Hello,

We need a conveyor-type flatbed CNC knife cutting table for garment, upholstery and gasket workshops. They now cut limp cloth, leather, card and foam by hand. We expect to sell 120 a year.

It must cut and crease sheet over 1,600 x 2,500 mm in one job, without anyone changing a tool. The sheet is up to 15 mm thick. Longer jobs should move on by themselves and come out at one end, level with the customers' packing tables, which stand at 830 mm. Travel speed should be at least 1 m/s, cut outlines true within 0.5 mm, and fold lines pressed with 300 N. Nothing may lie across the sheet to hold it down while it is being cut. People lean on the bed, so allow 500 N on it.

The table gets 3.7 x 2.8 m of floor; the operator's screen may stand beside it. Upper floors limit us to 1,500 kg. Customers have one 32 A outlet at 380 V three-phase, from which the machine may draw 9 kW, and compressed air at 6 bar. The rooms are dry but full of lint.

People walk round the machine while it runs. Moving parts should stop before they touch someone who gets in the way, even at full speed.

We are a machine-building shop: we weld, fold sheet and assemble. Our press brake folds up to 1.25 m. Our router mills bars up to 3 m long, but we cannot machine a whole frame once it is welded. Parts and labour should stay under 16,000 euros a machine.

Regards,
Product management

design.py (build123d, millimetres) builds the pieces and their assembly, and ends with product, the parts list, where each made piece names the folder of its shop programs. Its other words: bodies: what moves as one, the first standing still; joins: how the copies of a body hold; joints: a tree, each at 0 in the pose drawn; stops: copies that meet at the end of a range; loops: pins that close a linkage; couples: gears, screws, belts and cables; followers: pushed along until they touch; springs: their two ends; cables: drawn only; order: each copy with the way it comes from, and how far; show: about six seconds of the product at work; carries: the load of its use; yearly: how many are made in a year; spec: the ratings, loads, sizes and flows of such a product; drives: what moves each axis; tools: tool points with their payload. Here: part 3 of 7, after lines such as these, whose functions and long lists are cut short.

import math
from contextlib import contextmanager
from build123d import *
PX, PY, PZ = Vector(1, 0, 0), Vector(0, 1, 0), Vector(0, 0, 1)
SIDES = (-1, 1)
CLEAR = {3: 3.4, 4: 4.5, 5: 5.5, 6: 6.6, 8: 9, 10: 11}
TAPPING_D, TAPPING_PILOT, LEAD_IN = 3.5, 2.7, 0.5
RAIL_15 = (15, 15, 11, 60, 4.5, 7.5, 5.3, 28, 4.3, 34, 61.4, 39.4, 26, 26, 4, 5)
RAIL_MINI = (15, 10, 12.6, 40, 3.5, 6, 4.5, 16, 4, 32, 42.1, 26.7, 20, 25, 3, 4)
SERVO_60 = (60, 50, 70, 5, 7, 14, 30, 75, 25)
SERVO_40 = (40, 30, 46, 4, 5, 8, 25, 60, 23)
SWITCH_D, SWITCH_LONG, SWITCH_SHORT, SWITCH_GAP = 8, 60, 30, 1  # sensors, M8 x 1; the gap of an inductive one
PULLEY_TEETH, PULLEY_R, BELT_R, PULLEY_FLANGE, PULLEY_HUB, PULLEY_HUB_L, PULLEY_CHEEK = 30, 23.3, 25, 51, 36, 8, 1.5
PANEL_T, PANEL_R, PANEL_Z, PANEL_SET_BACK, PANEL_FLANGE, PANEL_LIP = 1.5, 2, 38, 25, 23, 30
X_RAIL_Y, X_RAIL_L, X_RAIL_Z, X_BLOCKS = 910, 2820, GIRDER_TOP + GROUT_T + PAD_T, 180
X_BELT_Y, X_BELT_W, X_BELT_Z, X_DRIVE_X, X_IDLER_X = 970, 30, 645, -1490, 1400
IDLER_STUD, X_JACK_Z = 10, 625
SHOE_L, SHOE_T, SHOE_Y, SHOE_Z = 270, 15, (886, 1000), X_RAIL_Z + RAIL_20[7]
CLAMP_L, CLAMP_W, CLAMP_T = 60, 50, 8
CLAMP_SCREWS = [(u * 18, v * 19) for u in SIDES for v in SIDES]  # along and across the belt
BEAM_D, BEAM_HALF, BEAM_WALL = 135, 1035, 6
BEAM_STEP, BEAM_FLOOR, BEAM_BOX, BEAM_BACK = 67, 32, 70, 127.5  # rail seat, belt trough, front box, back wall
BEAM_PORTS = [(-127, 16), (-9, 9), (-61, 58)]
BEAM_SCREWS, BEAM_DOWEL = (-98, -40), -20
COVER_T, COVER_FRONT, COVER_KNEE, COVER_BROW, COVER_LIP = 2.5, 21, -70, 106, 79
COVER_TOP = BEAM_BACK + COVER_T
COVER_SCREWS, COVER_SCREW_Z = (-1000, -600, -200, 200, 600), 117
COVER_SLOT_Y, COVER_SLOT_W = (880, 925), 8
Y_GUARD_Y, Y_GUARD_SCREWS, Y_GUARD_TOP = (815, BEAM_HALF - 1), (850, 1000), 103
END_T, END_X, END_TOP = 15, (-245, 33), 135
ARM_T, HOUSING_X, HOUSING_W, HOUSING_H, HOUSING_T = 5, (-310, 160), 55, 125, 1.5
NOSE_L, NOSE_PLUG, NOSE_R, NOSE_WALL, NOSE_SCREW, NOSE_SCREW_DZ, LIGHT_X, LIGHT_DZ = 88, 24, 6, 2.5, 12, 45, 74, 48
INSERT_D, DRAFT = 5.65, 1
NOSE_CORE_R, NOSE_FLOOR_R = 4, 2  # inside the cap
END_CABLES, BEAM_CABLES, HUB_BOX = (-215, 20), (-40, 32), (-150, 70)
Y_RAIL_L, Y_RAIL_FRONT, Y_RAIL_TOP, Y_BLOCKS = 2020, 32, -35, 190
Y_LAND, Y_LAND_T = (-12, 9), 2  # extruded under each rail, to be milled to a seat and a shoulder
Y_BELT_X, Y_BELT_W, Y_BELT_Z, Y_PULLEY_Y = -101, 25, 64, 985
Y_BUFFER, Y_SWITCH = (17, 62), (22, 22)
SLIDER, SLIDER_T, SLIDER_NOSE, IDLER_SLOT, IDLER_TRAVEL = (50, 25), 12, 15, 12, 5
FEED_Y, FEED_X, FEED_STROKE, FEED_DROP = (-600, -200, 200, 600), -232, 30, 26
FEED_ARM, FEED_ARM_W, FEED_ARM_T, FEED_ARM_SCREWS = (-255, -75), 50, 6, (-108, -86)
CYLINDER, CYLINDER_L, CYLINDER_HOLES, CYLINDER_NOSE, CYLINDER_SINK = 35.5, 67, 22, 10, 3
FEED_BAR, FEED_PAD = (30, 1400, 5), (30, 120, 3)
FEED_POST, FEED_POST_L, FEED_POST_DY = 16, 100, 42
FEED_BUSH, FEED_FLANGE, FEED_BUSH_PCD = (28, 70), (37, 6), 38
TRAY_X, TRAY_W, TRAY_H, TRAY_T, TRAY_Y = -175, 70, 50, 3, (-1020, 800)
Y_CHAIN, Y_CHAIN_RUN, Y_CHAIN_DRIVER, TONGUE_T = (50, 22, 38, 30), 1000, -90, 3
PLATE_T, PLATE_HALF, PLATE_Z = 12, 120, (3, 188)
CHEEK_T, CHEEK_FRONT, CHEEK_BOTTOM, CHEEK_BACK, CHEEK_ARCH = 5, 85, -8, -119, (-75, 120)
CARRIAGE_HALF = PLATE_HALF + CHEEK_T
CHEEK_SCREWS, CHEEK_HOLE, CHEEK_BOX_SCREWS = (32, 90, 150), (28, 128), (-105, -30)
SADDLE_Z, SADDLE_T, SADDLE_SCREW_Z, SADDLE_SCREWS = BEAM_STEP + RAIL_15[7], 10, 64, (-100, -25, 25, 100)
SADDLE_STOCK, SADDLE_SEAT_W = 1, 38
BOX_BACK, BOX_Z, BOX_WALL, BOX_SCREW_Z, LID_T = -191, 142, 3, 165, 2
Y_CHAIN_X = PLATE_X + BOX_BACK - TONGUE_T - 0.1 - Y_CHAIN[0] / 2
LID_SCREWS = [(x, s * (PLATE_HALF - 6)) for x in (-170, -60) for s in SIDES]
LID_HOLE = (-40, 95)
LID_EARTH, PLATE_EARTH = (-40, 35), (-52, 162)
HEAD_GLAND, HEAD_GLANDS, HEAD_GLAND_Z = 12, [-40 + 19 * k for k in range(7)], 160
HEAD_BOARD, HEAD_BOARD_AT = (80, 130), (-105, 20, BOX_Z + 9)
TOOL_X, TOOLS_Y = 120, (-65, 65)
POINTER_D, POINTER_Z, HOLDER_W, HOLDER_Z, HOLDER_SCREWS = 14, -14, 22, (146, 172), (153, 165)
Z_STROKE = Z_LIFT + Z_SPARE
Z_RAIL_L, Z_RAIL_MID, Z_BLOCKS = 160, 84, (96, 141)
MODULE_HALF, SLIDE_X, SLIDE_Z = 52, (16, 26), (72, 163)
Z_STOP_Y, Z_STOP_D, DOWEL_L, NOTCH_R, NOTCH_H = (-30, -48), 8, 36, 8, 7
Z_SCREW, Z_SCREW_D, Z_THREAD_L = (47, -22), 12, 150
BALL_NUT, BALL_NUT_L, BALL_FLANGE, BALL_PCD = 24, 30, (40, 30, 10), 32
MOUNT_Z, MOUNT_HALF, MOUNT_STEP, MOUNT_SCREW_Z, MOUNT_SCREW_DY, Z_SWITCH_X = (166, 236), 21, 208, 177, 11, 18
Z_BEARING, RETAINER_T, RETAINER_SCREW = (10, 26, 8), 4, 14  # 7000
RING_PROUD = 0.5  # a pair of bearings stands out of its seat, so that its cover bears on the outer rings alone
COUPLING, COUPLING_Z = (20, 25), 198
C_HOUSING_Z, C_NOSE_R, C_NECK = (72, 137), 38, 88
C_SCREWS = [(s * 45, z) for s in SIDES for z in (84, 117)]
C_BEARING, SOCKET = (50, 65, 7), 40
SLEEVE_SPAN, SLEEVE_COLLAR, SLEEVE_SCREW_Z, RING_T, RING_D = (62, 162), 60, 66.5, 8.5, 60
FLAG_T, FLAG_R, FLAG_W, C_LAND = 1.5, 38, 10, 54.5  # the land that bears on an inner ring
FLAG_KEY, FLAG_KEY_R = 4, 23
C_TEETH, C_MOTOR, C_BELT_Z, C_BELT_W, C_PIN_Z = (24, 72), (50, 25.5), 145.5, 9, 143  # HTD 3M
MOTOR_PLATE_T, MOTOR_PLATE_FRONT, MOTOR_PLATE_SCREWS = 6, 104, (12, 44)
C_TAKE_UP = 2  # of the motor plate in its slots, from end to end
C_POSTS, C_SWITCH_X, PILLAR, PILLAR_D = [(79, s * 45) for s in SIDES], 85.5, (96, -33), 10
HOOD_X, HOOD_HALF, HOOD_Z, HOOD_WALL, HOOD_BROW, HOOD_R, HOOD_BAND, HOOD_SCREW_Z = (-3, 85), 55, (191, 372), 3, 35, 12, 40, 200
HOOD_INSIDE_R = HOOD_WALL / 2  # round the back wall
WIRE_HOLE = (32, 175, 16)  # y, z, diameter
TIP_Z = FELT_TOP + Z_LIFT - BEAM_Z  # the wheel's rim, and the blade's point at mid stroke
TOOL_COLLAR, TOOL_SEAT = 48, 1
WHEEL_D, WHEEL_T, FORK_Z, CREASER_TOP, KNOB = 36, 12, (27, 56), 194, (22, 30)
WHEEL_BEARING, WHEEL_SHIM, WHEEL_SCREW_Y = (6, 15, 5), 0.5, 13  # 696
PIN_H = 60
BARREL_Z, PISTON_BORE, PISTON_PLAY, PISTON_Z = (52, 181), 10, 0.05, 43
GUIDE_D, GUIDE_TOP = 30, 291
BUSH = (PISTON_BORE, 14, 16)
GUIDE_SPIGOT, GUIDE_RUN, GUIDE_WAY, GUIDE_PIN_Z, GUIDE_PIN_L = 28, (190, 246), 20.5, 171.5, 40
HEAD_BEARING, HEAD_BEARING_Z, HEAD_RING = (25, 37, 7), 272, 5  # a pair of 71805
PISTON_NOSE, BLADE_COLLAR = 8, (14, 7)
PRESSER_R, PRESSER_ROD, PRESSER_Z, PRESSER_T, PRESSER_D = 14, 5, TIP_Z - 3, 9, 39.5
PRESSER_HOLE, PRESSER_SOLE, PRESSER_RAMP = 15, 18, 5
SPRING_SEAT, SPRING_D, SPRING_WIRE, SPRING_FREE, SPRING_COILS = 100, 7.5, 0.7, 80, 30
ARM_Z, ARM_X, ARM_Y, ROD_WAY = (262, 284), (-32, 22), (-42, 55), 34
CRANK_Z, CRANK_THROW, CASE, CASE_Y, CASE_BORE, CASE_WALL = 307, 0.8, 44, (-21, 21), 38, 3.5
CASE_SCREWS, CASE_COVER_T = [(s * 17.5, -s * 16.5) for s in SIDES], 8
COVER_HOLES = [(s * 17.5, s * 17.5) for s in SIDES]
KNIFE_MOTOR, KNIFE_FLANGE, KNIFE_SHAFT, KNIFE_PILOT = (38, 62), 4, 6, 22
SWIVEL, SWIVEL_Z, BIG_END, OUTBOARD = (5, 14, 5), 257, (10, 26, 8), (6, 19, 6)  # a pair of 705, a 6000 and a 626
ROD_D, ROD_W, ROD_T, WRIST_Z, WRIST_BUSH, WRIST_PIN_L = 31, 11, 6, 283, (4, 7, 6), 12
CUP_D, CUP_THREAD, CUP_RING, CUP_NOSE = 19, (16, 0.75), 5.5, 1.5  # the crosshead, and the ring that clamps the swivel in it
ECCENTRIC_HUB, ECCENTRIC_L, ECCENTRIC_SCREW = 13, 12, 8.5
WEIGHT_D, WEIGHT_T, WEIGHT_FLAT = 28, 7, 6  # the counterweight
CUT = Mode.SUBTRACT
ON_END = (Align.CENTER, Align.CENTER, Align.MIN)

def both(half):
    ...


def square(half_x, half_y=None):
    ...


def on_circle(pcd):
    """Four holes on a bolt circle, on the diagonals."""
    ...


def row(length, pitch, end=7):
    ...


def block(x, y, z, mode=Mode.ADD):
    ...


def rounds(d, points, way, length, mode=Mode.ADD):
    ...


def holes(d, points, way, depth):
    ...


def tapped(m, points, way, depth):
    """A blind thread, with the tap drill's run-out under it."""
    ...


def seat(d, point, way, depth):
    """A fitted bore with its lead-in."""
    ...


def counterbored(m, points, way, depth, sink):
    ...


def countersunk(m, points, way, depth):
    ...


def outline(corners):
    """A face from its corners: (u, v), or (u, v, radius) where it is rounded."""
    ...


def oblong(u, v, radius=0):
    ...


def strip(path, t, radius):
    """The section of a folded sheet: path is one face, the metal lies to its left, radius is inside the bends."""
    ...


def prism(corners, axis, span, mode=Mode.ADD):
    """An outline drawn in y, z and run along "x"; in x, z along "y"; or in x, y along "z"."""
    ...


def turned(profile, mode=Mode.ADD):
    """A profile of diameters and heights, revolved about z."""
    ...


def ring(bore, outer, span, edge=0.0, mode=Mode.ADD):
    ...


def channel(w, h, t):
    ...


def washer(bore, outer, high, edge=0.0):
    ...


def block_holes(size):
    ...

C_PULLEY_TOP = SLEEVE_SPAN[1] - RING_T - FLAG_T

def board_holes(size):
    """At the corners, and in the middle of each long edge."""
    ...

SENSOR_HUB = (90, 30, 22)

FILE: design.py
def clamp_spacer(high):
    with BuildPart() as spacer:
        block(both(CLAMP_L / 2), both(CLAMP_W / 2), (0, high))
        holes(CLEAR[5], [(u, v, 0) for u, v in CLAMP_SCREWS], PZ, high)
    return spacer.part


def make_x_belt_block():
    return clamp_spacer(SHOE_Z - X_BELT_Z - BELT_R)


def make_y_belt_block():
    return clamp_spacer(SADDLE_Z - SADDLE_STOCK - Y_BELT_Z - BELT_R)


CLAMP_GROOVE, CLAMP_GROOVES = (3, 2, 32), row(CLAMP_L, 5, 4)


def make_belt_clamp():
    """Grooved for the teeth of a 5M belt; its face is z = 0."""
    wide, deep, long = CLAMP_GROOVE
    with BuildPart() as plate:
        prism(oblong(both(CLAMP_L / 2), both(CLAMP_W / 2), 3), "z", (-CLAMP_T, 0))
        for x in CLAMP_GROOVES:
            prism(oblong((x - wide / 2, x + wide / 2), both(long / 2), wide / 2), "z", (-deep, 0), CUT)
        holes(5, [(u, v, 0) for u, v in CLAMP_SCREWS], -PZ, CLAMP_T)
    return plate.part


Y_RAIL_SCREWS = row(Y_RAIL_L, RAIL_15[3])
Y_REDUCER_SCREWS = [(Y_PULLEY_Y + y, Y_BELT_Z + z) for y, z in on_circle(SERVO_60[2])]
BEAM_UNDER = 5
ARM_SCREWS = [(x, dy) for x in FEED_ARM_SCREWS for dy in (0, FEED_POST_DY)]
BEAM_SECTION = [(0, 0, 2), (0, BEAM_STEP, 2), (-BEAM_BOX, BEAM_STEP, 2), (-BEAM_BOX, BEAM_FLOOR, 2), (BEAM_WALL - BEAM_D, BEAM_FLOOR, 1), (BEAM_WALL - BEAM_D, BEAM_BACK, 1), (-BEAM_D, BEAM_BACK, 1), (-BEAM_D, 0, 2)]
BEAM_VOIDS = [
    oblong((-120, -BEAM_BOX), (BEAM_UNDER, BEAM_FLOOR - 4), 3),
    [(4 - BEAM_BOX, BEAM_UNDER, 3), (-16, BEAM_UNDER, 2), (-16, 16, 3), (-BEAM_WALL, 16, 2), (-BEAM_WALL, BEAM_STEP - BEAM_WALL, 3), (-54, BEAM_STEP - BEAM_WALL, 2), (-54, 51, 3), (4 - BEAM_BOX, 51, 2)],
]


def rail_lands(start, mode):
    """The lands of both Y rails, from a distance off each rail's middle to their other edge."""
    block((0, Y_LAND_T), both(BEAM_HALF), (Y_RAIL_FRONT + start, Y_RAIL_FRONT + Y_LAND[1]), mode)
    block((Y_RAIL_TOP + start, Y_RAIL_TOP + Y_LAND[1]), both(BEAM_HALF), (BEAM_STEP, BEAM_STEP + Y_LAND_T), mode)


def beam_extrusion():
    with BuildPart(mode=Mode.PRIVATE) as bar:
        prism(BEAM_SECTION, "y", both(BEAM_HALF))
        for void in BEAM_VOIDS:
            prism(void, "y", both(BEAM_HALF), CUT)
        rail_lands(Y_LAND[0], Mode.ADD)
    return bar.part


def make_gantry_beam():
    feet = [s * X_RAIL_Y for s in SIDES]
    with BuildPart() as beam:
        add(beam_extrusion())
        rail_lands(-RAIL_15[0] / 2, CUT)  # seats and shoulders for two size 15 profile rails
        holes(4, [(0, y, Y_RAIL_FRONT) for y in Y_RAIL_SCREWS], -PX, BEAM_WALL)
        holes(4, [(Y_RAIL_TOP, y, BEAM_STEP) for y in Y_RAIL_SCREWS], -PZ, BEAM_WALL)
        holes(CLEAR[8], [(x, y, 0) for x in BEAM_SCREWS for y in feet], PZ, BEAM_UNDER)
        holes(6, [(BEAM_DOWEL, y, 0) for y in feet], PZ, BEAM_UNDER)
        holes(15, [(BEAM_SCREWS[0], y, BEAM_FLOOR) for y in feet], -PZ, 4)  # for the key
        holes(15, [(BEAM_SCREWS[1], y, BEAM_STEP + Y_LAND_T) for y in feet], -PZ, BEAM_WALL + Y_LAND_T)
        holes(5, [(x, y + dy, 0) for x, dy in ARM_SCREWS for y in FEED_Y], PZ, BEAM_UNDER)
        holes(4, [(-BEAM_D, y, COVER_SCREW_Z) for y in COVER_SCREWS + Y_GUARD_SCREWS], PX, BEAM_WALL)
        holes(SERVO_60[1], [(-BEAM_D, Y_PULLEY_Y, Y_BELT_Z)], PX, BEAM_WALL)  # the pilot of a 60 mm reducer
        holes(5, [(-BEAM_D, y, z) for y, z in Y_REDUCER_SCREWS], PX, BEAM_WALL)
        prism(oblong([y - Y_PULLEY_Y for y in both(IDLER_TRAVEL + IDLER_SLOT / 2)], [Y_BELT_Z + z for z in both(IDLER_SLOT / 2)], IDLER_SLOT / 2), "x", (-BEAM_D, BEAM_WALL - BEAM_D), CUT)
        for s in SIDES:
            tapped(6, [(x, s * BEAM_HALF, z) for x, z in BEAM_PORTS], -s * PY, 18)
    return beam.part


COVER_SECTION = strip([(COVER_FRONT, COVER_LIP), (COVER_FRONT, COVER_BROW), (COVER_KNEE, COVER_TOP), (-BEAM_D - COVER_T, COVER_TOP), (-BEAM_D - COVER_T, COVER_SCREW_Z - 10)], COVER_T, 1)
COVER_SECTION[1], COVER_SECTION[2] = (*COVER_SECTION[1][:2], 6 + COVER_T), (*COVER_SECTION[2][:2], 120 + COVER_T)
COVER_SECTION[-2], COVER_SECTION[-3] = (*COVER_SECTION[-2][:2], 6), (*COVER_SECTION[-3][:2], 120)


def make_beam_cover():
    with BuildPart() as cover:
        prism(COVER_SECTION, "y", both(BEAM_HALF - 0.5))
        holes(CLEAR[4], [(-BEAM_D, y, COVER_SCREW_Z) for y in COVER_SCREWS + Y_GUARD_SCREWS], -PX, COVER_T)
        prism(oblong([Y_BELT_X + x for x in both(COVER_SLOT_W / 2)], COVER_SLOT_Y, COVER_SLOT_W / 2), "z", (BEAM_BACK, COVER_TOP), CUT)  # for a gauge of the belt's tension
    return cover.part


def make_y_motor_guard():
    face = -BEAM_D - COVER_T
    with BuildPart() as guard:
        prism(strip([(END_X[0] + 2, 20), (END_X[0] + 2, Y_GUARD_TOP), (face, Y_GUARD_TOP), (face, COVER_TOP - 2)], PANEL_T, PANEL_R), "y", [y - Y_PULLEY_Y for y in Y_GUARD_Y])
        holes(CLEAR[4], [(face, y - Y_PULLEY_Y, COVER_SCREW_Z) for y in Y_GUARD_SCREWS], -PX, PANEL_T)
    return guard.part


Y_JACK = (-BEAM_D - SLIDER_T / 2, Y_BELT_Z)


def end_holes(t, wires):
    """What passes through both the end plate and the arm plate."""
    holes(CLEAR[6], [(x, -t / 2, z) for x, z in BEAM_PORTS], PY, t)
    holes(CLEAR[5], [(Y_JACK[0], -t / 2, Y_JACK[1])], PY, t)
    holes(wires, [(x, -t / 2, z) for x, z in (END_CABLES, BEAM_CABLES)], PY, t)


def make_end_plate():
    with BuildPart() as plate:
        prism([(END_X[0], 0, 6), (END_X[1], 0, 6), (END_X[1], COVER_BROW + 4, 8), (COVER_KNEE + 5, END_TOP, 120), (END_X[0], END_TOP, 8)], "y", both(END_T / 2))
        end_holes(END_T, 22)
        holes(6, [(Y_BUFFER[0], -END_T / 2, Y_BUFFER[1])], PY, END_T)
        holes(SWITCH_D, [(Y_SWITCH[0], -END_T / 2, Y_SWITCH[1])], PY, END_T)
    return plate.part


NOSE_SCREWS = [(x, HOUSING_H / 2 + dz) for x in (HOUSING_X[0] + NOSE_SCREW, HOUSING_X[1] - NOSE_SCREW) for dz in both(NOSE_SCREW_DZ)]
HUB_SCREWS = [(HUB_BOX[0] + s * (SENSOR_HUB[0] / 2 - 7), HUB_BOX[1] + 22) for s in SIDES]
HOUSING_GAP = HOUSING_T + 0.3


def make_arm_plate():
    with BuildPart() as plate:
        prism(oblong(HOUSING_X, (HOUSING_GAP, HOUSING_H - HOUSING_GAP)), "y", both(ARM_T / 2))
        end_holes(ARM_T, 16)
        holes(SWITCH_D + 2, [(Y_SWITCH[0], -ARM_T / 2, Y_SWITCH[1])], PY, ARM_T)
        holes(CLEAR[4], [(x, -ARM_T / 2, z) for x, z in NOSE_SCREWS], PY, ARM_T)
        holes(4, [(x, -ARM_T / 2, z) for x, z in HUB_SCREWS], PY, ARM_T)
    return plate.part


HOUSING_HALF = (HOUSING_X[1] - HOUSING_X[0]) / 2
HOUSING_SCREW_Y = 30


def make_end_housing():
    half = HOUSING_H / 2
    with BuildPart() as housing:
        prism(strip([(0, -half), (HOUSING_W, -half), (HOUSING_W, half), (0, half)], HOUSING_T, 4), "x", both(HOUSING_HALF))
        holes(CLEAR[4], [(s * (HOUSING_HALF - NOSE_SCREW), HOUSING_SCREW_Y, -half) for s in SIDES], PZ, HOUSING_T)
    return housing.part


NOSE_Y, NOSE_HALF = (ARM_T, HOUSING_W - HOUSING_GAP), HOUSING_H / 2 - HOUSING_T  # the plug, where it leaves the cap
NOSE_SLOPE = math.tan(math.radians(DRAFT))
NOSE_FLOOR = NOSE_L - NOSE_WALL - 1
LIGHT_Y = ARM_T - HOUSING_T + (LIGHT_X - 5) * NOSE_SLOPE


def drafted(corners, x, length):
    """An outline in y, z that narrows as it runs along x."""
    with BuildPart(mode=Mode.PRIVATE) as body:
        extrude(Plane.YZ.offset(x) * outline(corners), amount=abs(length), dir=PX * math.copysign(1, length), taper=DRAFT)
    return body.part


def nose_form():
    """The seam is x = 0, and the plug reaches into the housing; it fits either way up."""
    with BuildPart(mode=Mode.PRIVATE) as form:
        add(drafted(oblong((ARM_T - HOUSING_T, HOUSING_W), both(HOUSING_H / 2), NOSE_R), 0, NOSE_L))
        fillet(form.edges().filter_by(lambda e: e.center().X > NOSE_L - 0.1), NOSE_R - 2)
        add(drafted(oblong(NOSE_Y, both(NOSE_HALF), NOSE_R - HOUSING_T), 0, -NOSE_PLUG))
    return form.part


def nose_shell():
    with BuildPart(mode=Mode.PRIVATE) as shell:
        add(nose_form())
        add(drafted(oblong((NOSE_Y[0] + NOSE_WALL, NOSE_Y[1] - NOSE_WALL), both(NOSE_HALF - NOSE_WALL), NOSE_CORE_R), -NOSE_PLUG, NOSE_PLUG + NOSE_FLOOR), mode=CUT)
        fillet(shell.edges().filter_by_position(Axis.X, NOSE_FLOOR - 0.01, NOSE_FLOOR + 0.01).filter_by(lambda e: e.bounding_box().size.X < 0.01), NOSE_FLOOR_R)
    return shell.part


NOSE_INSERTS = [((-NOSE_SCREW, ARM_T, z), PY) for z in both(NOSE_SCREW_DZ)] + [((-NOSE_SCREW, HOUSING_SCREW_Y, s * NOSE_HALF), PZ * -s) for s in SIDES]


def make_housing_cap():
    with BuildPart() as cap:
        add(nose_shell())
        for point, way in NOSE_INSERTS:
            holes(INSERT_D - 0.05, [point], way, 5)
        holes(SWITCH_D + 0.5, [(LIGHT_X, 0, z) for z in both(LIGHT_DZ)], PY, 12)
    return cap.part


def make_cap_insert():
    with BuildPart() as insert:
        turned([(4, 0.6 - NOSE_WALL), (INSERT_D, 0.6 - NOSE_WALL), (INSERT_D, 0), (8, 0), (8, 3.5), (4, 3.5)])
    return insert.part


def make_idler_slider():
    long, high = SLIDER
    with BuildPart() as plate:
        block(both(SLIDER_T / 2), (SLIDER_NOSE - long, SLIDER_NOSE), both(high / 2))
        holes(CLEAR[IDLER_STUD], [(-SLIDER_T / 2, 0, 0)], PX, SLIDER_T)
        tapped(5, [(0, SLIDER_NOSE - long, 0)], PY, 24)
    return plate.part


CYLINDER_SCREWS = [(FEED_X + s * CYLINDER_HOLES / 2, s * CYLINDER_HOLES / 2) for s in SIDES]
TRAY_SCREW_X = TRAY_X + TRAY_W / 2 - 10


BUSH_SCREWS = [(FEED_X + x, FEED_POST_DY + y) for x, y in on_circle(FEED_BUSH_PCD)]

def make_feed_arm():
    with BuildPart() as arm:
        prism(oblong(FEED_ARM, (-FEED_ARM_W / 2, FEED_POST_DY + FEED_ARM_W / 2), 5), "z", (-FEED_ARM_T, 0))
        holes(CLEAR[5], [(x, y, 0) for x, y in ARM_SCREWS], -PZ, FEED_ARM_T)
        holes(12, [(FEED_X, 0, 0)], -PZ, FEED_ARM_T)
        holes(FEED_POST + 2, [(FEED_X, FEED_POST_DY, 0)], -PZ, FEED_ARM_T)
        holes(4, [(x, y, 0) for x, y in CYLINDER_SCREWS + BUSH_SCREWS + [(TRAY_SCREW_X, 0)]], -PZ, FEED_ARM_T)
    return arm.part


def make_feed_bush():
    (d, long), (side, thick) = FEED_BUSH, FEED_FLANGE
    with BuildPart() as bush:
        prism(oblong(both(side / 2), both(side / 2), 4), "z", (0, thick))
        ring(0, d, (0, long), 0.5)
        ring(0, FEED_POST + 0.05, (0, long), mode=CUT)
        holes(CLEAR[4], [(x, y, 0) for x, y in on_circle(FEED_BUSH_PCD)], PZ, thick)
    return bush.part


def make_feed_post():
    """Takes the felt's drag from the bar to the gantry, past the cylinder's rod."""
    with BuildPart() as post:
        ring(0, FEED_POST, (0, FEED_POST_L), 0.5)
        tapped(6, [(0, 0, 0)], PZ, 14)
    return post.part


def make_feed_cylinder():
    with BuildPart() as body:
        prism(oblong(both(CYLINDER / 2), both(CYLINDER / 2), 4), "z", (0, CYLINDER_L))
        ring(0, 10.1, (0, 12), mode=CUT)
        ring(0, 20, (12, 12 + 10 + FEED_STROKE), mode=CUT)
        holes(4.2, [(x, y, 0) for x, y in square(CYLINDER_HOLES / 2)], PZ, CYLINDER_L)
        holes(7.5, [(x, y, CYLINDER_L) for x, y in square(CYLINDER_HOLES / 2)], -PZ, CYLINDER_SINK)
        rounds(9, [(-CYLINDER / 2, 0, z) for z in (8, CYLINDER_L - 8)], -PX, 10)  # push-in ports
    return body.part


def make_feed_piston():
    with BuildPart() as piston:
        ring(0, 10, (-CYLINDER_NOSE, 12 + FEED_STROKE))
        ring(0, 19.9, (12 + FEED_STROKE, 22 + FEED_STROKE))
        ring(0, 6, (-CYLINDER_NOSE, 2), mode=CUT)
    return piston.part


def make_feed_bar():
    wide, long, thick = FEED_BAR
    with BuildPart() as bar:
        block(both(wide / 2), both(long / 2), (0, thick))
        countersunk(6, [(0, y + dy, 0) for y in FEED_Y for dy in (0, FEED_POST_DY)], PZ, thick)
    return bar.part


def make_feed_pad():
    wide, long, thick = FEED_PAD
    with BuildPart() as pad:
        prism(oblong(both(wide / 2), both(long / 2), 4), "z", (0, thick))
    return pad.part


Y_CHAIN_SCREWS = [(Y_CHAIN_X + s * Y_CHAIN[0] / 4, -20) for s in SIDES]


def make_chain_tray():
    with BuildPart() as tray:
        prism(channel(TRAY_W, TRAY_H, TRAY_T), "y", TRAY_Y)
        countersunk(4, [(TRAY_SCREW_X - TRAY_X, y, TRAY_T) for y in FEED_Y], -PZ, TRAY_T)
        holes(CLEAR[4], [(x - TRAY_X, y, 0) for x, y in Y_CHAIN_SCREWS], PZ, TRAY_T)
    return tray.part


# ================================================================ carriage
Y_BLOCK_SCREWS = [(s * Y_BLOCKS / 2 + u, v) for s in SIDES for u, v in block_holes(RAIL_15)]
SADDLE_FACE, SADDLE_LEG = RAIL_15[7], (53, 75)


def saddle_extrusion():
    face, under, top, tail = SADDLE_FACE + SADDLE_STOCK, SADDLE_Z - SADDLE_STOCK, SADDLE_Z + SADDLE_T, Y_BELT_X - CLAMP_W / 2
    with BuildPart(mode=Mode.PRIVATE) as bar:
        prism([(face, SADDLE_LEG[0]), (face, SADDLE_LEG[1]), (15, SADDLE_LEG[1], 1), (15, SADDLE_Z + 2, 2), (4, top, 2), (tail, top, 1), (tail, under, 1), (4, under, 3), (4, SADDLE_LEG[0], 2)], "y", both(CARRIAGE_HALF))
    return bar.part


def make_saddle():
    """Reaches under the cover's lip to the upper blocks and the belt."""
    top = SADDLE_Z + SADDLE_T
    with BuildPart() as saddle:
        add(saddle_extrusion())
        block([Y_RAIL_TOP + x for x in both(SADDLE_SEAT_W / 2)], both(CARRIAGE_HALF), (SADDLE_Z - SADDLE_STOCK, SADDLE_Z), CUT)  # seat of the blocks
        block((SADDLE_FACE, SADDLE_FACE + SADDLE_STOCK), both(CARRIAGE_HALF), SADDLE_LEG, CUT)  # seat of the plate
        holes(CLEAR[4], [(Y_RAIL_TOP + v, u, top) for u, v in Y_BLOCK_SCREWS], -PZ, SADDLE_T)
        holes(CLEAR[5], [(Y_BELT_X + v, u, top) for u, v in CLAMP_SCREWS], -PZ, SADDLE_T + SADDLE_STOCK)
        tapped(5, [(SADDLE_FACE, y, SADDLE_SCREW_Z) for y in SADDLE_SCREWS], -PX, 16)
    return saddle.part


Z_RAIL_SCREWS = [Z_RAIL_MID + z for z in row(Z_RAIL_L, RAIL_MINI[3])]
Z_STOPS = list(zip(Z_STOP_Y, (SLIDE_Z[0] + NOTCH_H - Z_STROKE - Z_STOP_D / 2, SLIDE_Z[1] + Z_STOP_D / 2)))
MOUNT_SCREWS = [Z_SCREW[1] + y for y in both(MOUNT_SCREW_DY)]


def make_carriage_plate():
    with BuildPart() as plate:
        block((-PLATE_T, 0), both(PLATE_HALF), PLATE_Z)
        counterbored(4, [(0, u, Y_RAIL_FRONT + v) for u, v in Y_BLOCK_SCREWS], -PX, PLATE_T, 4.5)
        counterbored(5, [(0, y, SADDLE_SCREW_Z) for y in SADDLE_SCREWS], -PX, PLATE_T, 5.5)
        holes(3, [(0, y, z) for y in TOOLS_Y for z in Z_RAIL_SCREWS], -PX, PLATE_T)
        holes(Z_STOP_D - 0.02, [(0, y + dy, z) for y in TOOLS_Y for dy, z in Z_STOPS], -PX, PLATE_T)
        holes(CLEAR[5], [(0, y + dy, MOUNT_SCREW_Z) for y in TOOLS_Y for dy in MOUNT_SCREWS], -PX, PLATE_T)
        holes(WIRE_HOLE[2], [(0, y + WIRE_HOLE[0], WIRE_HOLE[1]) for y in TOOLS_Y], -PX, PLATE_T)
        holes(CLEAR[4], [(0, 0, z) for z in HOLDER_SCREWS], -PX, PLATE_T)
        holes(6, [(0, *PLATE_EARTH)], -PX, PLATE_T)
        for s in SIDES:
            tapped(4, [(-PLATE_T / 2, s * PLATE_HALF, z) for z in CHEEK_SCREWS], -s * PY, 8)
    return plate.part


def make_carriage_cheek():
    knee, low = CHEEK_ARCH
    with BuildPart() as cheek:
        prism([(-PLATE_T, CHEEK_BOTTOM, 6), (CHEEK_FRONT, CHEEK_BOTTOM, 10), (CHEEK_FRONT, PLATE_Z[1], 4), (CHEEK_BACK, PLATE_Z[1]), (CHEEK_BACK, BOX_Z), (knee, BOX_Z, 60), (-PLATE_T, low, 10)], "y", both(CHEEK_T / 2))
        holes(CLEAR[4], [(-PLATE_T / 2, -CHEEK_T / 2, z) for z in CHEEK_SCREWS] + [(x, -CHEEK_T / 2, BOX_SCREW_Z) for x in CHEEK_BOX_SCREWS], PY, CHEEK_T)
        holes(12, [(CHEEK_HOLE[0], -CHEEK_T / 2, CHEEK_HOLE[1])], PY, CHEEK_T)
    return cheek.part


HEAD_BOARD_SCREWS = [(HEAD_BOARD_AT[0] + x, HEAD_BOARD_AT[1] + y) for x, y in board_holes(HEAD_BOARD)]
TONGUE_SCREWS = [Y_CHAIN_DRIVER + y for y in both(10)]


def make_cable_box():
    """Shuts in the head board, with a gland for each trunk cable, and holds the tongue that draws the Y chain."""
    top = PLATE_Z[1]
    with BuildPart() as box:
        block((BOX_BACK, CHEEK_BACK - 0.3), both(CARRIAGE_HALF), (BOX_Z, top))
        block((CHEEK_BACK - 0.3, -PLATE_T - 0.5), both(PLATE_HALF), (BOX_Z, top))
        block((BOX_BACK + BOX_WALL, 0), both(PLATE_HALF - BOX_WALL), (BOX_Z + BOX_WALL, top), CUT)
        rounds(10, [(x, y, BOX_Z) for x, y in LID_SCREWS], PZ, top - BOX_Z)
        rounds(9, [(x, y, BOX_Z) for x, y in HEAD_BOARD_SCREWS], PZ, HEAD_BOARD_AT[2] - BOX_Z)
        for s in SIDES:
            for x in CHEEK_BOX_SCREWS:
                block((x - 5, x + 5), (s * (PLATE_HALF - 12), s * PLATE_HALF), (BOX_Z, BOX_SCREW_Z + 6))
            holes(TAPPING_PILOT, [(x, s * PLATE_HALF, BOX_SCREW_Z) for x in CHEEK_BOX_SCREWS], -s * PY, 10)
        for y in TONGUE_SCREWS:
            block((BOX_BACK, BOX_BACK + 14), (y - 5, y + 5), (BOX_Z, BOX_SCREW_Z + 6))
        holes(HEAD_GLAND + 0.5, [(BOX_BACK, y, HEAD_GLAND_Z) for y in HEAD_GLANDS], PX, BOX_WALL)
        holes(TAPPING_PILOT, [(x, y, top) for x, y in LID_SCREWS], -PZ, 14)
        holes(TAPPING_PILOT, [(x, y, HEAD_BOARD_AT[2]) for x, y in HEAD_BOARD_SCREWS], -PZ, HEAD_BOARD_AT[2] - BOX_Z)
        holes(TAPPING_PILOT, [(BOX_BACK, y, BOX_SCREW_Z) for y in TONGUE_SCREWS], PX, 14)
    return box.part


def make_chain_tongue():
    low = TRAY_T + 2 * Y_CHAIN[2]
    with BuildPart() as tongue:
        prism(oblong(both(20), (low, BOX_SCREW_Z + 10), 4), "x", (-TONGUE_T, 0))
        holes(CLEAR[4], [(0, y - Y_CHAIN_DRIVER, BOX_SCREW_Z) for y in TONGUE_SCREWS], -PX, TONGUE_T)
        holes(CLEAR[4], [(0, y, low + Y_CHAIN[1] / 2) for y in both(10)], -PX, TONGUE_T)  # for the chain's end bracket
    return tongue.part


def make_carriage_lid():
    with BuildPart() as lid:
        prism(oblong((BOX_BACK, HOOD_X[0] - 1), both(CARRIAGE_HALF), 3), "z", (0, LID_T))
        holes(CLEAR[4], [(x, y, 0) for x, y in LID_SCREWS], PZ, LID_T)
        holes(12, [(*LID_HOLE, 0)], PZ, LID_T)
        holes(CLEAR[6], [(*LID_EARTH, 0)], PZ, LID_T)
    return lid.part


def make_pointer_holder():
    with BuildPart() as holder:
        prism([(0, -HOLDER_W / 2), (TOOL_X + 14, -HOLDER_W / 2, 6), (TOOL_X + 14, HOLDER_W / 2, 6), (0, HOLDER_W / 2)], "z", HOLDER_Z)
        holes(POINTER_D + 0.25, [(TOOL_X, 0, HOLDER_Z[0])], PZ, HOLDER_Z[1] - HOLDER_Z[0])
        holes(4, [(TOOL_X + 14, 0, sum(HOLDER_Z) / 2)], -PX, 14)
        tapped(4, [(0, 0, z) for z in HOLDER_SCREWS], PX, 10)
    return holder.part


def make_pointer():
    with BuildPart() as pointer:
        turned([(0, POINTER_Z), (5, POINTER_Z), (POINTER_D, POINTER_Z + 22), (POINTER_D, HOLDER_Z[1]), (POINTER_D + 4, HOLDER_Z[1]), (POINTER_D + 4, HOLDER_Z[1] + 6), (0, HOLDER_Z[1] + 6)])
    return pointer.part


# ================================================================ tool module
Z_BLOCK_SCREWS = [(v, z + u) for z in Z_BLOCKS for u, v in block_holes(RAIL_MINI)]
RETAINER_SCREWS = [(s * RETAINER_SCREW, s * RETAINER_SCREW) for s in SIDES]
MOTOR_SCREWS = on_circle(SERVO_40[2])[1:3]
LIP_Z = MOUNT_Z[0] + 2 * Z_BEARING[2]


def make_z_mount():
    """Takes a pair of 7000 bearings from below and a 40 mm servo from above; from the screw's axis."""
    back, low, top = -Z_SCREW[0], MOUNT_Z[0] + RING_PROUD, MOUNT_Z[1]
    with BuildPart() as mount:
        block((-MOUNT_HALF, MOUNT_HALF), both(MOUNT_HALF), (low, top))
        block((back, -MOUNT_HALF), both(MOUNT_HALF), (low, MOUNT_STEP))
        seat(Z_BEARING[1], (0, 0, low), PZ, LIP_Z - low)  # shallow, so that the retainer clamps the rings
        holes(22, [(0, 0, low)], PZ, LIP_Z + 3 - low)
        seat(SERVO_40[1], (0, 0, top), -PZ, top - LIP_Z - 3)
        holes(20, [(MOUNT_HALF, 0, COUPLING_Z + COUPLING[1] / 2)], -PX, MOUNT_HALF)  # for the coupling's screws
        tapped(4, [(x, y, top) for x, y in MOTOR_SCREWS], -PZ, 9)
        tapped(3, [(x, y, low) for x, y in RETAINER_SCREWS], PZ, 7)
        tapped(5, [(back, y, MOUNT_SCREW_Z) for y in both(MOUNT_SCREW_DY)], PX, 10)
        tapped(4, [(back, y, HOOD_SCREW_Z) for y in both(MOUNT_SCREW_DY)], PX, 8)
        holes(SWITCH_D, [(back + Z_SWITCH_X, 0, low)], PZ, 14)
        holes(SWITCH_D + 1, [(back + Z_SWITCH_X, 0, MOUNT_STEP)], -PZ, MOUNT_STEP - low - 14)
    return mount.part


def make_bearing_retainer():
    with BuildPart() as plate:
        prism(oblong(both(19), both(19), 4), "z", (0, RETAINER_T))
        holes(22, [(0, 0, 0)], PZ, RETAINER_T)
        holes(CLEAR[3], [(x, y, 0) for x, y in RETAINER_SCREWS], PZ, RETAINER_T)
    return plate.part


SCREW_SPACER = 4


def make_screw_spacer():
    return washer(Z_BEARING[0] + 0.1, 15, SCREW_SPACER)


def make_z_slide():
    face, thick = SLIDE_X[1], SLIDE_X[1] - SLIDE_X[0]
    with BuildPart() as slide:
        block(SLIDE_X, both(MODULE_HALF), SLIDE_Z)
        holes(2 * NOTCH_R, [(face, Z_STOP_Y[0], SLIDE_Z[0] + NOTCH_H - NOTCH_R)], -PX, thick)  # for the lower stop
        counterbored(3, [(face, y, z) for y, z in Z_BLOCK_SCREWS], -PX, thick, 5)
        holes(5, [(face, y, z) for y, z in C_SCREWS], -PX, thick)
        tapped(4, [(face - thick / 2, y, SLIDE_Z[1]) for y in MOTOR_PLATE_SCREWS], -PZ, 7)
    return slide.part


NUT_SCREWS = [(Z_SCREW[0] + x, Z_SCREW[1] + y) for x, y in on_circle(BALL_PCD)]
C_SEAT = C_BEARING[1] - 0.02


def make_c_housing():
    """Seats two 6810 bearings, a light press fit, and the ball nut."""
    low, top = C_HOUSING_Z
    with BuildPart() as housing:
        with BuildSketch(Plane.XY.offset(low)) as plan:
            add(outline([(SLIDE_X[1], -MODULE_HALF), (C_NECK, -MODULE_HALF, 2), (C_NECK, MODULE_HALF, 2), (SLIDE_X[1], MODULE_HALF)]))
            with Locations((TOOL_X, 0)):
                Circle(C_NOSE_R)
            fillet(plan.vertices().filter_by(lambda v: abs(v.X - C_NECK) < 0.01 and abs(v.Y) < C_NOSE_R), 10)
        extrude(amount=top - low)
        holes(C_BEARING[1] - 4, [(TOOL_X, 0, low)], PZ, top - low)
        seat(C_SEAT, (TOOL_X, 0, low), PZ, C_BEARING[2])
        seat(C_SEAT, (TOOL_X, 0, top), -PZ, C_BEARING[2])
        seat(BALL_NUT, (*Z_SCREW, top), -PZ, top - low)
        tapped(4, [(x, y, top) for x, y in NUT_SCREWS + C_POSTS], -PZ, 10)
        holes(CLEAR[5], [(C_NECK, y, z) for y, z in C_SCREWS], -PX, C_NECK - SLIDE_X[1])
    return housing.part


FLAG_KEY_Z = C_PULLEY_TOP - 0.5


def make_tool_sleeve():
    """The 40 H7 tool socket."""
    low, top = SLEEVE_SPAN
    journal, foot = C_BEARING[0], C_HOUSING_Z[0]
    with BuildPart() as sleeve:
        turned([(SOCKET + 1, low), (SLEEVE_COLLAR - 1, low), (SLEEVE_COLLAR, low + 0.5), (SLEEVE_COLLAR, foot - 1), (C_LAND, foot - 1), (C_LAND, foot), (journal, foot), (journal, top - 1), (journal - 2, top), (SOCKET + 1, top), (SOCKET, top - 0.5), (SOCKET, low + 0.5)])
        holes(5, [(SLEEVE_COLLAR / 2, 0, SLEEVE_SCREW_Z)], -PX, 12)
        holes(2.98, [(journal / 2, 0, C_PIN_Z)], -PX, 7)
        prism(oblong(both(FLAG_KEY / 2), (FLAG_KEY_Z - FLAG_KEY / 2, top + FLAG_KEY), FLAG_KEY / 2), "x", (FLAG_KEY_R, journal), CUT)  # keyway for the zero flag
    return sleeve.part


def make_bearing_spacer():
    """Takes the lock ring's force from one inner ring to the other, past the balls."""
    return washer(C_BEARING[0] + 0.1, C_LAND, C_HOUSING_Z[1] - C_HOUSING_Z[0] - 2 * C_BEARING[2])


def make_zero_flag():
    """Keyed to the sleeve; its tab passes under the zero switch once a turn."""
    with BuildPart() as flag:
        prism(oblong((-FLAG_R, 0), both(FLAG_W / 2), 1), "z", (0, FLAG_T))
        ring(0, RING_D - 2, (0, FLAG_T))
        ring(0, C_BEARING[0] + 0.3, (0, FLAG_T), mode=CUT)
        block((FLAG_KEY_R + 0.2, RING_D / 2 - 2), both(FLAG_KEY / 2 - 0.05), (0, FLAG_T))
    return flag.part


def make_lock_ring():
    """M50 x 1.5, with holes for a pin spanner."""
    with BuildPart() as part:
        ring(C_BEARING[0], RING_D, (0, RING_T), 0.5)
        for way in (PX, PY, -PX, -PY):
            holes(4, [way * (RING_D / 2) + PZ * (RING_T / 2)], -way, 3)
    return part.part


MOTOR_PLATE_SLOTS = C_POSTS + [(sum(SLIDE_X) / 2, y) for y in MOTOR_PLATE_SCREWS]
SLOT_ANGLE = math.degrees(math.atan2(PILLAR[1], PILLAR[0] - TOOL_X)) + 90


def make_c_motor_plate():
    """Slides in its slots to tension the belt; they run square to the pillar's radius, so that the pillar keeps its distance from the tool."""
    back, wall = SLIDE_X[0], Z_SCREW[0] + MOUNT_HALF + 3
    with BuildPart() as plate:
        prism([(back, 3, 2), (wall, 3, 3), (wall, -MODULE_HALF, 3), (MOTOR_PLATE_FRONT, -MODULE_HALF, 5), (MOTOR_PLATE_FRONT, MODULE_HALF, 5), (back, MODULE_HALF, 2)], "z", (0, MOTOR_PLATE_T))
        holes(TOOL_COLLAR + 6, [(TOOL_X, 0, 0)], PZ, MOTOR_PLATE_T)
        seat(SERVO_40[1], (*C_MOTOR, MOTOR_PLATE_T), -PZ, MOTOR_PLATE_T)
        holes(4, [(C_MOTOR[0] + x, C_MOTOR[1] + y, 0) for x, y in MOTOR_SCREWS], PZ, MOTOR_PLATE_T)
        with BuildSketch():
            with Locations(*MOTOR_PLATE_SLOTS):
                SlotCenterToCenter(C_TAKE_UP, CLEAR[4], rotation=SLOT_ANGLE)
        extrude(amount=MOTOR_PLATE_T, mode=CUT)
        holes(CLEAR[5], [(*PILLAR, 0)], PZ, MOTOR_PLATE_T)
        holes(SWITCH_D, [(C_SWITCH_X, 0, 0)], PZ, MOTOR_PLATE_T)
    return plate.part


def make_plate_post():
    return washer(CLEAR[4], 10, SLIDE_Z[1] - C_HOUSING_Z[1])


HOOD_BACK = HOOD_X[0] - (MOUNT_STEP - HOOD_Z[0]) * NOSE_SLOPE


def hood_form(inset):
    back, front, top = HOOD_BACK + inset, HOOD_X[1] - inset, HOOD_Z[1] - inset
    with BuildPart(mode=Mode.PRIVATE) as form:
        extrude(Pos(0, 0, HOOD_Z[0]) * outline(oblong((back, front), both(HOOD_HALF - inset))), amount=top - HOOD_Z[0], dir=PZ, taper=DRAFT)
        fillet(form.edges().filter_by(Axis.Y).group_by(Axis.Z)[-1].sort_by(Axis.X)[-1], HOOD_BROW - inset)
        fillet(form.edges().filter_by(lambda e: abs(e.center().Y) > 1 and e.center().X > back + 5 and e.center().Z > HOOD_Z[0] + 1), HOOD_R - inset)
    return form.part


def hood_outside():
    with BuildPart(mode=Mode.PRIVATE) as hood:
        add(hood_form(0))
        low, high = HOOD_BAND / 2 - (HOOD_Z[1] - HOOD_Z[0]) * NOSE_SLOPE, HOOD_BAND / 2
        prism([(-low, HOOD_Z[0]), (low, HOOD_Z[0]), (high, HOOD_Z[1]), (-high, HOOD_Z[1])], "x", (HOOD_X[0] + 10, HOOD_X[1]), CUT)  # sunk band
        add(hood_form(0.7))
    return hood.part


def hood_inside():
    with BuildPart(mode=Mode.PRIVATE) as room:
        add(hood_form(HOOD_WALL))
        fillet(room.faces().sort_by(Axis.X)[0].edges().filter_by(lambda e: e.center().Z > HOOD_Z[0] + 1), HOOD_INSIDE_R)
    return room.part


def hood_shell():
    with BuildPart(mode=Mode.PRIVATE) as hood:
        add(hood_outside())
        add(hood_inside(), mode=CUT)
    return hood.part


def make_tool_cover():
    with BuildPart() as hood:
        add(hood_shell())
        holes(CLEAR[4], [(HOOD_X[0] - 1, y, HOOD_SCREW_Z) for y in MOUNT_SCREWS], PX, HOOD_WALL + 2)
    return hood.part


# ================================================================ creasing tool
TOOL_D, TOOL_REST = SOCKET - 0.04, SLEEVE_SPAN[1]
WHEEL_Z = TIP_Z + WHEEL_D / 2
SEAT_SPAN = (SLEEVE_SCREW_Z - 2.7, SLEEVE_SCREW_Z + 5.3)
FORK_HALF = WHEEL_T / 2 + WHEEL_SHIM + 0.1


def tool_seat():
    """The flat on which the sleeve's screw keys and clamps a tool; its lower wall takes the thrust of the work."""
    block((SOCKET / 2 - TOOL_SEAT, SOCKET), both(SOCKET / 2), SEAT_SPAN, CUT)


def make_crease_holder():
    low, slot = FORK_Z
    with BuildPart() as holder:
        turned([(0, low), (TOOL_D - 6, low), (TOOL_D, low + 3), (TOOL_D, TOOL_REST), (TOOL_COLLAR, TOOL_REST), (TOOL_COLLAR, CREASER_TOP - 2), (TOOL_COLLAR - 4, CREASER_TOP), (0, CREASER_TOP)])
        block(both(SOCKET), both(FORK_HALF), (low, slot), CUT)
        holes(WHEEL_BEARING[0], [(0, -SOCKET / 2, WHEEL_Z)], PY, SOCKET)
        holes(3, [(0, WHEEL_SCREW_Y, low)], PZ, WHEEL_Z - low)
        tapped(8, [(0, 0, CREASER_TOP)], -PZ, 14)
        tool_seat()
    return holder.part


def make_crease_wheel():
    """Seats a 696 bearing on each side of a lip."""
    half, bore = WHEEL_T / 2, WHEEL_BEARING[1] - 0.01
    lip = half - WHEEL_BEARING[2]
    with BuildPart() as wheel:
        turned([(bore, -half), (WHEEL_D - 14, -half), (WHEEL_D, -0.5), (WHEEL_D, 0.5), (WHEEL_D - 14, half), (bore, half), (bore, lip), (13, lip), (13, -lip), (bore, -lip)])
    return wheel.part


def make_wheel_shim():
    return washer(WHEEL_BEARING[0] + 0.1, 12, WHEEL_SHIM)


def make_tool_knob():
    d, high = KNOB
    with BuildPart() as knob:
        turned([(0, -12), (8, -12), (8, 0), (d - 4, 0), (d, 10), (d, high, 4), (0, high)])
    return knob.part


PILLAR_Z = SLIDE_Z[1] + MOTOR_PLATE_T


def pillar(d, high):
    ring(0, d, (0, high), 0.3)
    tapped(5, [(0, 0, 0)], PZ, 12)


def make_tool_pin():
    with BuildPart() as pin:
        pillar(8, PIN_H)
    return pin.part


# ================================================================ oscillating knife
def make_pillar():
    """Only keeps the crank case from turning with the tool."""
    with BuildPart() as part:
        pillar(PILLAR_D, ARM_Z[1] - 2 - PILLAR_Z)
    return part.part


PRESSER_RODS = [(s * PRESSER_R, 0) for s in SIDES]  # in the line of the cut, clear of the blade's screw
PLUG_L, SPRING_BORE = 10, 8.5


def under_head(d):
    """The level, at a diameter, of the drilled cone on which a presser rod's head rests."""
    return SPRING_SEAT - (SPRING_BORE - d) / 2 / math.tan(math.radians(59))


def make_knife_barrel():
    """One reamed bore centres both the bush and the guide."""
    low, top = BARREL_Z
    with BuildPart() as barrel:
        turned([(BUSH[1], low), (TOOL_D - 3, low), (TOOL_D, low + 1.5), (TOOL_D, TOOL_REST), (TOOL_COLLAR, TOOL_REST), (TOOL_COLLAR, top - 1), (TOOL_COLLAR - 2, top), (BUSH[1], top)])
        holes(PRESSER_ROD, [(x, y, low) for x, y in PRESSER_RODS], PZ, SPRING_SEAT - low)
        holes(SPRING_BORE, [(x, y, top) for x, y in PRESSER_RODS], -PZ, top - SPRING_SEAT)
        with Locations(*[(x, y, under_head(0)) for x, y in PRESSER_RODS]):
            Cone(0, SPRING_BORE / 2, SPRING_SEAT - under_head(0), align=ON_END, mode=CUT)
        holes(10, [(x, y, top) for x, y in PRESSER_RODS], -PZ, PLUG_L + 2)
        holes(2.98, [(0, -TOOL_COLLAR / 2, GUIDE_PIN_Z)], PY, TOOL_COLLAR)
        tool_seat()
    return barrel.part


def make_piston_bush():
    """Its bore is as it is after pressing in."""
    return washer(BUSH[0], BUSH[1] + 0.03, BUSH[2], 0.4)


HEAD_RING_Z = HEAD_BEARING_Z + 2 * HEAD_BEARING[2]


def make_piston_guide():
    """Pressed into the barrel and pinned; its head carries the crank case on two 71805 bearings."""
    foot, spigot, journal, (low, high) = BARREL_Z[1], BUSH[1] + 0.04, HEAD_BEARING[0], GUIDE_RUN
    end, relief = foot - GUIDE_SPIGOT, PISTON_BORE + 0.5
    with BuildPart() as guide:
        turned([(relief, end), (spigot - 1, end), (spigot, end + 1), (spigot, foot), (GUIDE_D, foot), (GUIDE_D, HEAD_BEARING_Z - 1), (GUIDE_D - 2, HEAD_BEARING_Z), (journal, HEAD_BEARING_Z), (journal, GUIDE_TOP - 0.5),
                (journal - 1, GUIDE_TOP), (GUIDE_WAY, GUIDE_TOP), (GUIDE_WAY, high), (PISTON_BORE, high), (PISTON_BORE, low), (relief, low)])
        holes(2.98, [(0, -GUIDE_D / 2, GUIDE_PIN_Z)], PY, GUIDE_D)
        holes(2, [(GUIDE_D / 2, 0, high - 10)], -PX, GUIDE_D / 2)  # oil hole
    return guide.part


def make_head_ring():
    """M25 x 1, with holes for a pin spanner; preloads the pair of bearings."""
    with BuildPart() as part:
        turned([(HEAD_BEARING[0], 0), (GUIDE_D - 1, 0), (GUIDE_D + 2, 1), (GUIDE_D + 2, HEAD_RING), (HEAD_BEARING[0], HEAD_RING)])
        for way in (PX, -PX):
            holes(2, [way * (GUIDE_D / 2 + 1) + PZ * 3], -way, 2)
    return part.part


BLADE_SHANK, BLADE_SCREW_Z = 6, PISTON_Z + BLADE_COLLAR[1] / 2
PISTON_D, SWIVEL_TOP = PISTON_BORE - PISTON_PLAY, SWIVEL_Z + 2 * SWIVEL[2]
PISTON_TOP = SWIVEL_TOP + 6


def make_piston():
    """Takes a 6 mm blade shank with a flat."""
    d, nose, step, top = PISTON_D, PISTON_NOSE - 0.02, PISTON_Z + BLADE_COLLAR[1], PISTON_TOP
    with BuildPart() as piston:
        turned([(BLADE_SHANK, PISTON_Z), (nose, PISTON_Z), (nose, step), (d - 0.6, step), (d, step + 0.3), (d, SWIVEL_Z - 1), (d - 2, SWIVEL_Z), (SWIVEL[0], SWIVEL_Z), (SWIVEL[0], top - 0.5), (SWIVEL[0] - 1, top), (0, top),
                (0, PISTON_Z + 55), (5, PISTON_Z + 55), (5, PISTON_Z + 18), (BLADE_SHANK, PISTON_Z + 18)])
        prism(oblong(both(1.525), (GUIDE_PIN_Z - 3.5, GUIDE_PIN_Z + 3.5), 1.525), "y", both(d), CUT)
        holes(3.1, [(0, d / 2, BLADE_SCREW_Z)], -PY, d / 2)
    return piston.part


def make_blade_collar():
    """Gives the blade's screw a thread in steel; the screw keys it to the piston."""
    outer, high = BLADE_COLLAR
    with BuildPart() as collar:
        ring(PISTON_NOSE, outer, (0, high), 0.3)
        holes(3, [(0, outer / 2, high / 2)], -PY, outer / 2)
    return collar.part


def make_blade():
    """Its edge and point lie on the C axis, so that it turns on the spot in a corner."""
    top = PISTON_Z + 18
    with BuildPart() as blade:
        ring(0, BLADE_SHANK - 0.02, (PISTON_Z - 2, top), 0.7)
        block(both(3), (2, 3), (PISTON_Z + 1, top), CUT)
        with BuildPart() as edge:
            prism([(-3, -0.32), (-1.2, -0.32), (0, 0), (-1.2, 0.32), (-3, 0.32)], "z", (TIP_Z, PISTON_Z - 2))
            prism([(-4, TIP_Z), (-0.1, TIP_Z), (-4, TIP_Z + 9)], "y", both(1), CUT)
    return blade.part


ROD_END, ROD_FOOT, ROD_HEAD = PRESSER_Z + 3.5, PRESSER_Z + PRESSER_T, 4


def make_presser_rod():
    d = PRESSER_ROD - 0.05
    with BuildPart() as rod:
        turned([(0, ROD_END), (3.2, ROD_END), (4, ROD_END + 0.4), (4, ROD_FOOT - 1.1), (3, ROD_FOOT - 1.1), (3, ROD_FOOT), (d, ROD_FOOT), (d, under_head(d)), (8, under_head(8)), (8, SPRING_SEAT + ROD_HEAD), (0, SPRING_SEAT + ROD_HEAD)])
        holes(2, [(0, -d, ROD_FOOT + 5)], PY, 2 * d)  # for a tommy bar
    return rod.part


def make_presser_foot():
    """Dished, so that it rides up on a sheet's edge."""
    with BuildPart() as foot:
        turned([(PRESSER_HOLE, 0), (PRESSER_SOLE, 0), (PRESSER_D, PRESSER_RAMP), (PRESSER_D, PRESSER_T), (PRESSER_HOLE, PRESSER_T)])
        holes(4, [(x, y, 0) for x, y in PRESSER_RODS], PZ, PRESSER_T)
    return foot.part


SPRING_Z = (SPRING_SEAT + ROD_HEAD, BARREL_Z[1] - PLUG_L)


def make_presser_spring():
    return washer(SPRING_D - 2 * SPRING_WIRE, SPRING_D, SPRING_Z[1] - SPRING_Z[0])


ARM_PILLAR, ARM_MID = (PILLAR[0] - TOOL_X, PILLAR[1]), sum(ARM_Z) / 2


def make_torque_arm():
    """Seats the pair of 71805 bearings, and slips over the pillar."""
    low, top = ARM_Z
    with BuildPart() as arm:
        prism(oblong(ARM_X, ARM_Y, 6), "z", ARM_Z)
        holes(ROD_WAY, [(0, 0, low)], PZ, top - low)
        seat(HEAD_BEARING[1], (0, 0, top), -PZ, top - HEAD_BEARING_Z)
        holes(PILLAR_D + 0.2, [(*ARM_PILLAR, low)], PZ, top - low)
        holes(4, [(ARM_PILLAR[0], ARM_Y[0], ARM_MID)], PY, ARM_PILLAR[1] - ARM_Y[0])
        counterbored(4, [(x, y, low) for x, y in CASE_SCREWS], PZ, top - low, 8)
    return arm.part


CASE_LOW = ARM_Z[1] + RING_PROUD - CRANK_Z
KNIFE_SCREWS = [(x, -z) for x, z in COVER_HOLES]


def make_crank_case():
    """From the crank's axis, over the piston."""
    front, back = CASE_Y
    with BuildPart() as case:
        prism([(-CASE / 2, CASE_LOW), (CASE / 2, CASE_LOW), (CASE / 2, CASE / 2, 3), (-CASE / 2, CASE / 2, 3)], "y", CASE_Y)
        seat(CASE_BORE, (0, front, 0), PY, back - front - CASE_WALL)
        seat(KNIFE_PILOT, (0, back, 0), -PY, CASE_WALL)
        holes(ROD_WAY, [(0, 0, CASE_LOW)], PZ, -CASE_LOW - 7)
        holes(HEAD_BEARING[1], [(0, 0, CASE_LOW)], PZ, HEAD_RING_Z - ARM_Z[1] - RING_PROUD)  # shallow, so that the case clamps the outer rings
        holes(4, [(-CASE / 2, -ECCENTRIC_SCREW, 0)], PX, CASE / 2)  # for the key of the eccentric's screw
        tapped(4, [(x, y, CASE_LOW) for x, y in CASE_SCREWS], PZ, 7)
        tapped(3, [(x, front, z) for x, z in COVER_HOLES], PY, 7)
        tapped(3, [(x, back, z) for x, z in KNIFE_SCREWS], -PY, 7)
    return case.part


def make_crank_cover():
    """Carries the motor shaft's third bearing, a 626; z runs out of the case."""
    with BuildPart() as cover:
        prism(oblong(both(CASE / 2), both(CASE / 2), 3), "z", (0, CASE_COVER_T))
        ring(0, CASE_BORE - 0.04, (-2, 0))
        seat(OUTBOARD[1] - 0.01, (0, 0, -2), PZ, OUTBOARD[2])
        holes(16.5, [(0, 0, -2)], PZ, OUTBOARD[2] + 2)
        counterbored(3, [(x, y, CASE_COVER_T) for x, y in COVER_HOLES], -PZ, CASE_COVER_T, 3.5)
    return cover.part


def make_knife_motor():
    (d, long), bore = KNIFE_MOTOR, KNIFE_SHAFT + 0.1
    with BuildPart() as motor:
        prism(oblong(both(CASE / 2), both(CASE / 2), 3), "z", (-KNIFE_FLANGE, 0))
        turned([(0, 2), (KNIFE_PILOT, 2), (KNIFE_PILOT, 0), (d, 0), (d, 8 - long), (d - 4, 8 - long), (d - 4, -long), (0, -long)])
        turned([(0, 2), (bore, 2), (bore, -10), (17, -10), (17, 12 - long), (bore, 12 - long), (bore, 4 - long), (0, 4 - long)], CUT)
        holes(CLEAR[3], [(x, y, 0) for x, y in KNIFE_SCREWS], -PZ, KNIFE_FLANGE)
    return motor.part


def make_knife_rotor():
    long, flat = KNIFE_MOTOR[1], CASE_Y[1] + ECCENTRIC_SCREW
    with BuildPart() as rotor:
        ring(0, KNIFE_SHAFT, (5 - long, CASE_Y[1] - CASE_Y[0] + OUTBOARD[2] - 2), 0.3)
        ring(0, 16, (12.1 - long, -10.1))
        block((-KNIFE_SHAFT, 0.5 - KNIFE_SHAFT / 2), both(KNIFE_SHAFT), (flat - 3, flat + 3), CUT)
    return rotor.part


def make_eccentric():
    """From the middle of the big end; the shaft's bore lies off its axis by the throw. The weight balances what turns, and half of what goes up and down."""
    half, journal, cheek = BIG_END[2] / 2, BIG_END[0] + 0.01, ECCENTRIC_L - WEIGHT_T
    with BuildPart() as part:
        turned([(0, -half), (journal - 0.6, -half), (journal, 0.3 - half), (journal, half), (ECCENTRIC_HUB, half), (ECCENTRIC_HUB, cheek), (WEIGHT_D, cheek), (WEIGHT_D, ECCENTRIC_L), (0, ECCENTRIC_L)])
        block((-WEIGHT_D, -WEIGHT_FLAT), both(WEIGHT_D), (half, ECCENTRIC_L), CUT)
        holes(KNIFE_SHAFT, [(CRANK_THROW, 0, -half)], PZ, ECCENTRIC_L + half)
        holes(3, [(-WEIGHT_FLAT, 0, ECCENTRIC_SCREW)], PX, WEIGHT_FLAT)
    return part.part


def make_crank_spacer():
    return washer(KNIFE_SHAFT + 0.1, 9, -CASE_Y[0] - 2 - ECCENTRIC_L)


ROD_L = math.hypot(CRANK_Z - WRIST_Z, CRANK_THROW)

def make_connecting_rod():
    """From the wrist pin, along y to the eye of the 6000 big end."""
    with BuildPart() as rod:
        with BuildSketch() as plan:
            with Locations((0, ROD_L / 2)):
                SlotCenterToCenter(ROD_L, ROD_W, rotation=90)
            with Locations((0, ROD_L)):
                Circle(ROD_D / 2)
            fillet(plan.vertices().filter_by(lambda v: abs(abs(v.X) - ROD_W / 2) < 0.01 and 1 < v.Y < ROD_L), 4.5)
        extrude(amount=ROD_T / 2, both=True)
        holes(BIG_END[1] - 0.02, [(0, ROD_L, -ROD_T / 2)], PZ, ROD_T)
        holes(WRIST_BUSH[1], [(0, 0, -ROD_T / 2)], PZ, ROD_T)
    return rod.part


def make_wrist_bush():
    """Its bore is as it is after pressing in."""
    return washer(WRIST_BUSH[0] + 0.02, WRIST_BUSH[1] + 0.02, WRIST_BUSH[2], 0.3)


CUP_MOUTH, FORK_FLOOR, FORK_SLOT = SWIVEL_Z - CUP_RING, WRIST_Z - ROD_W / 2 - 1, ROD_T + 0.2
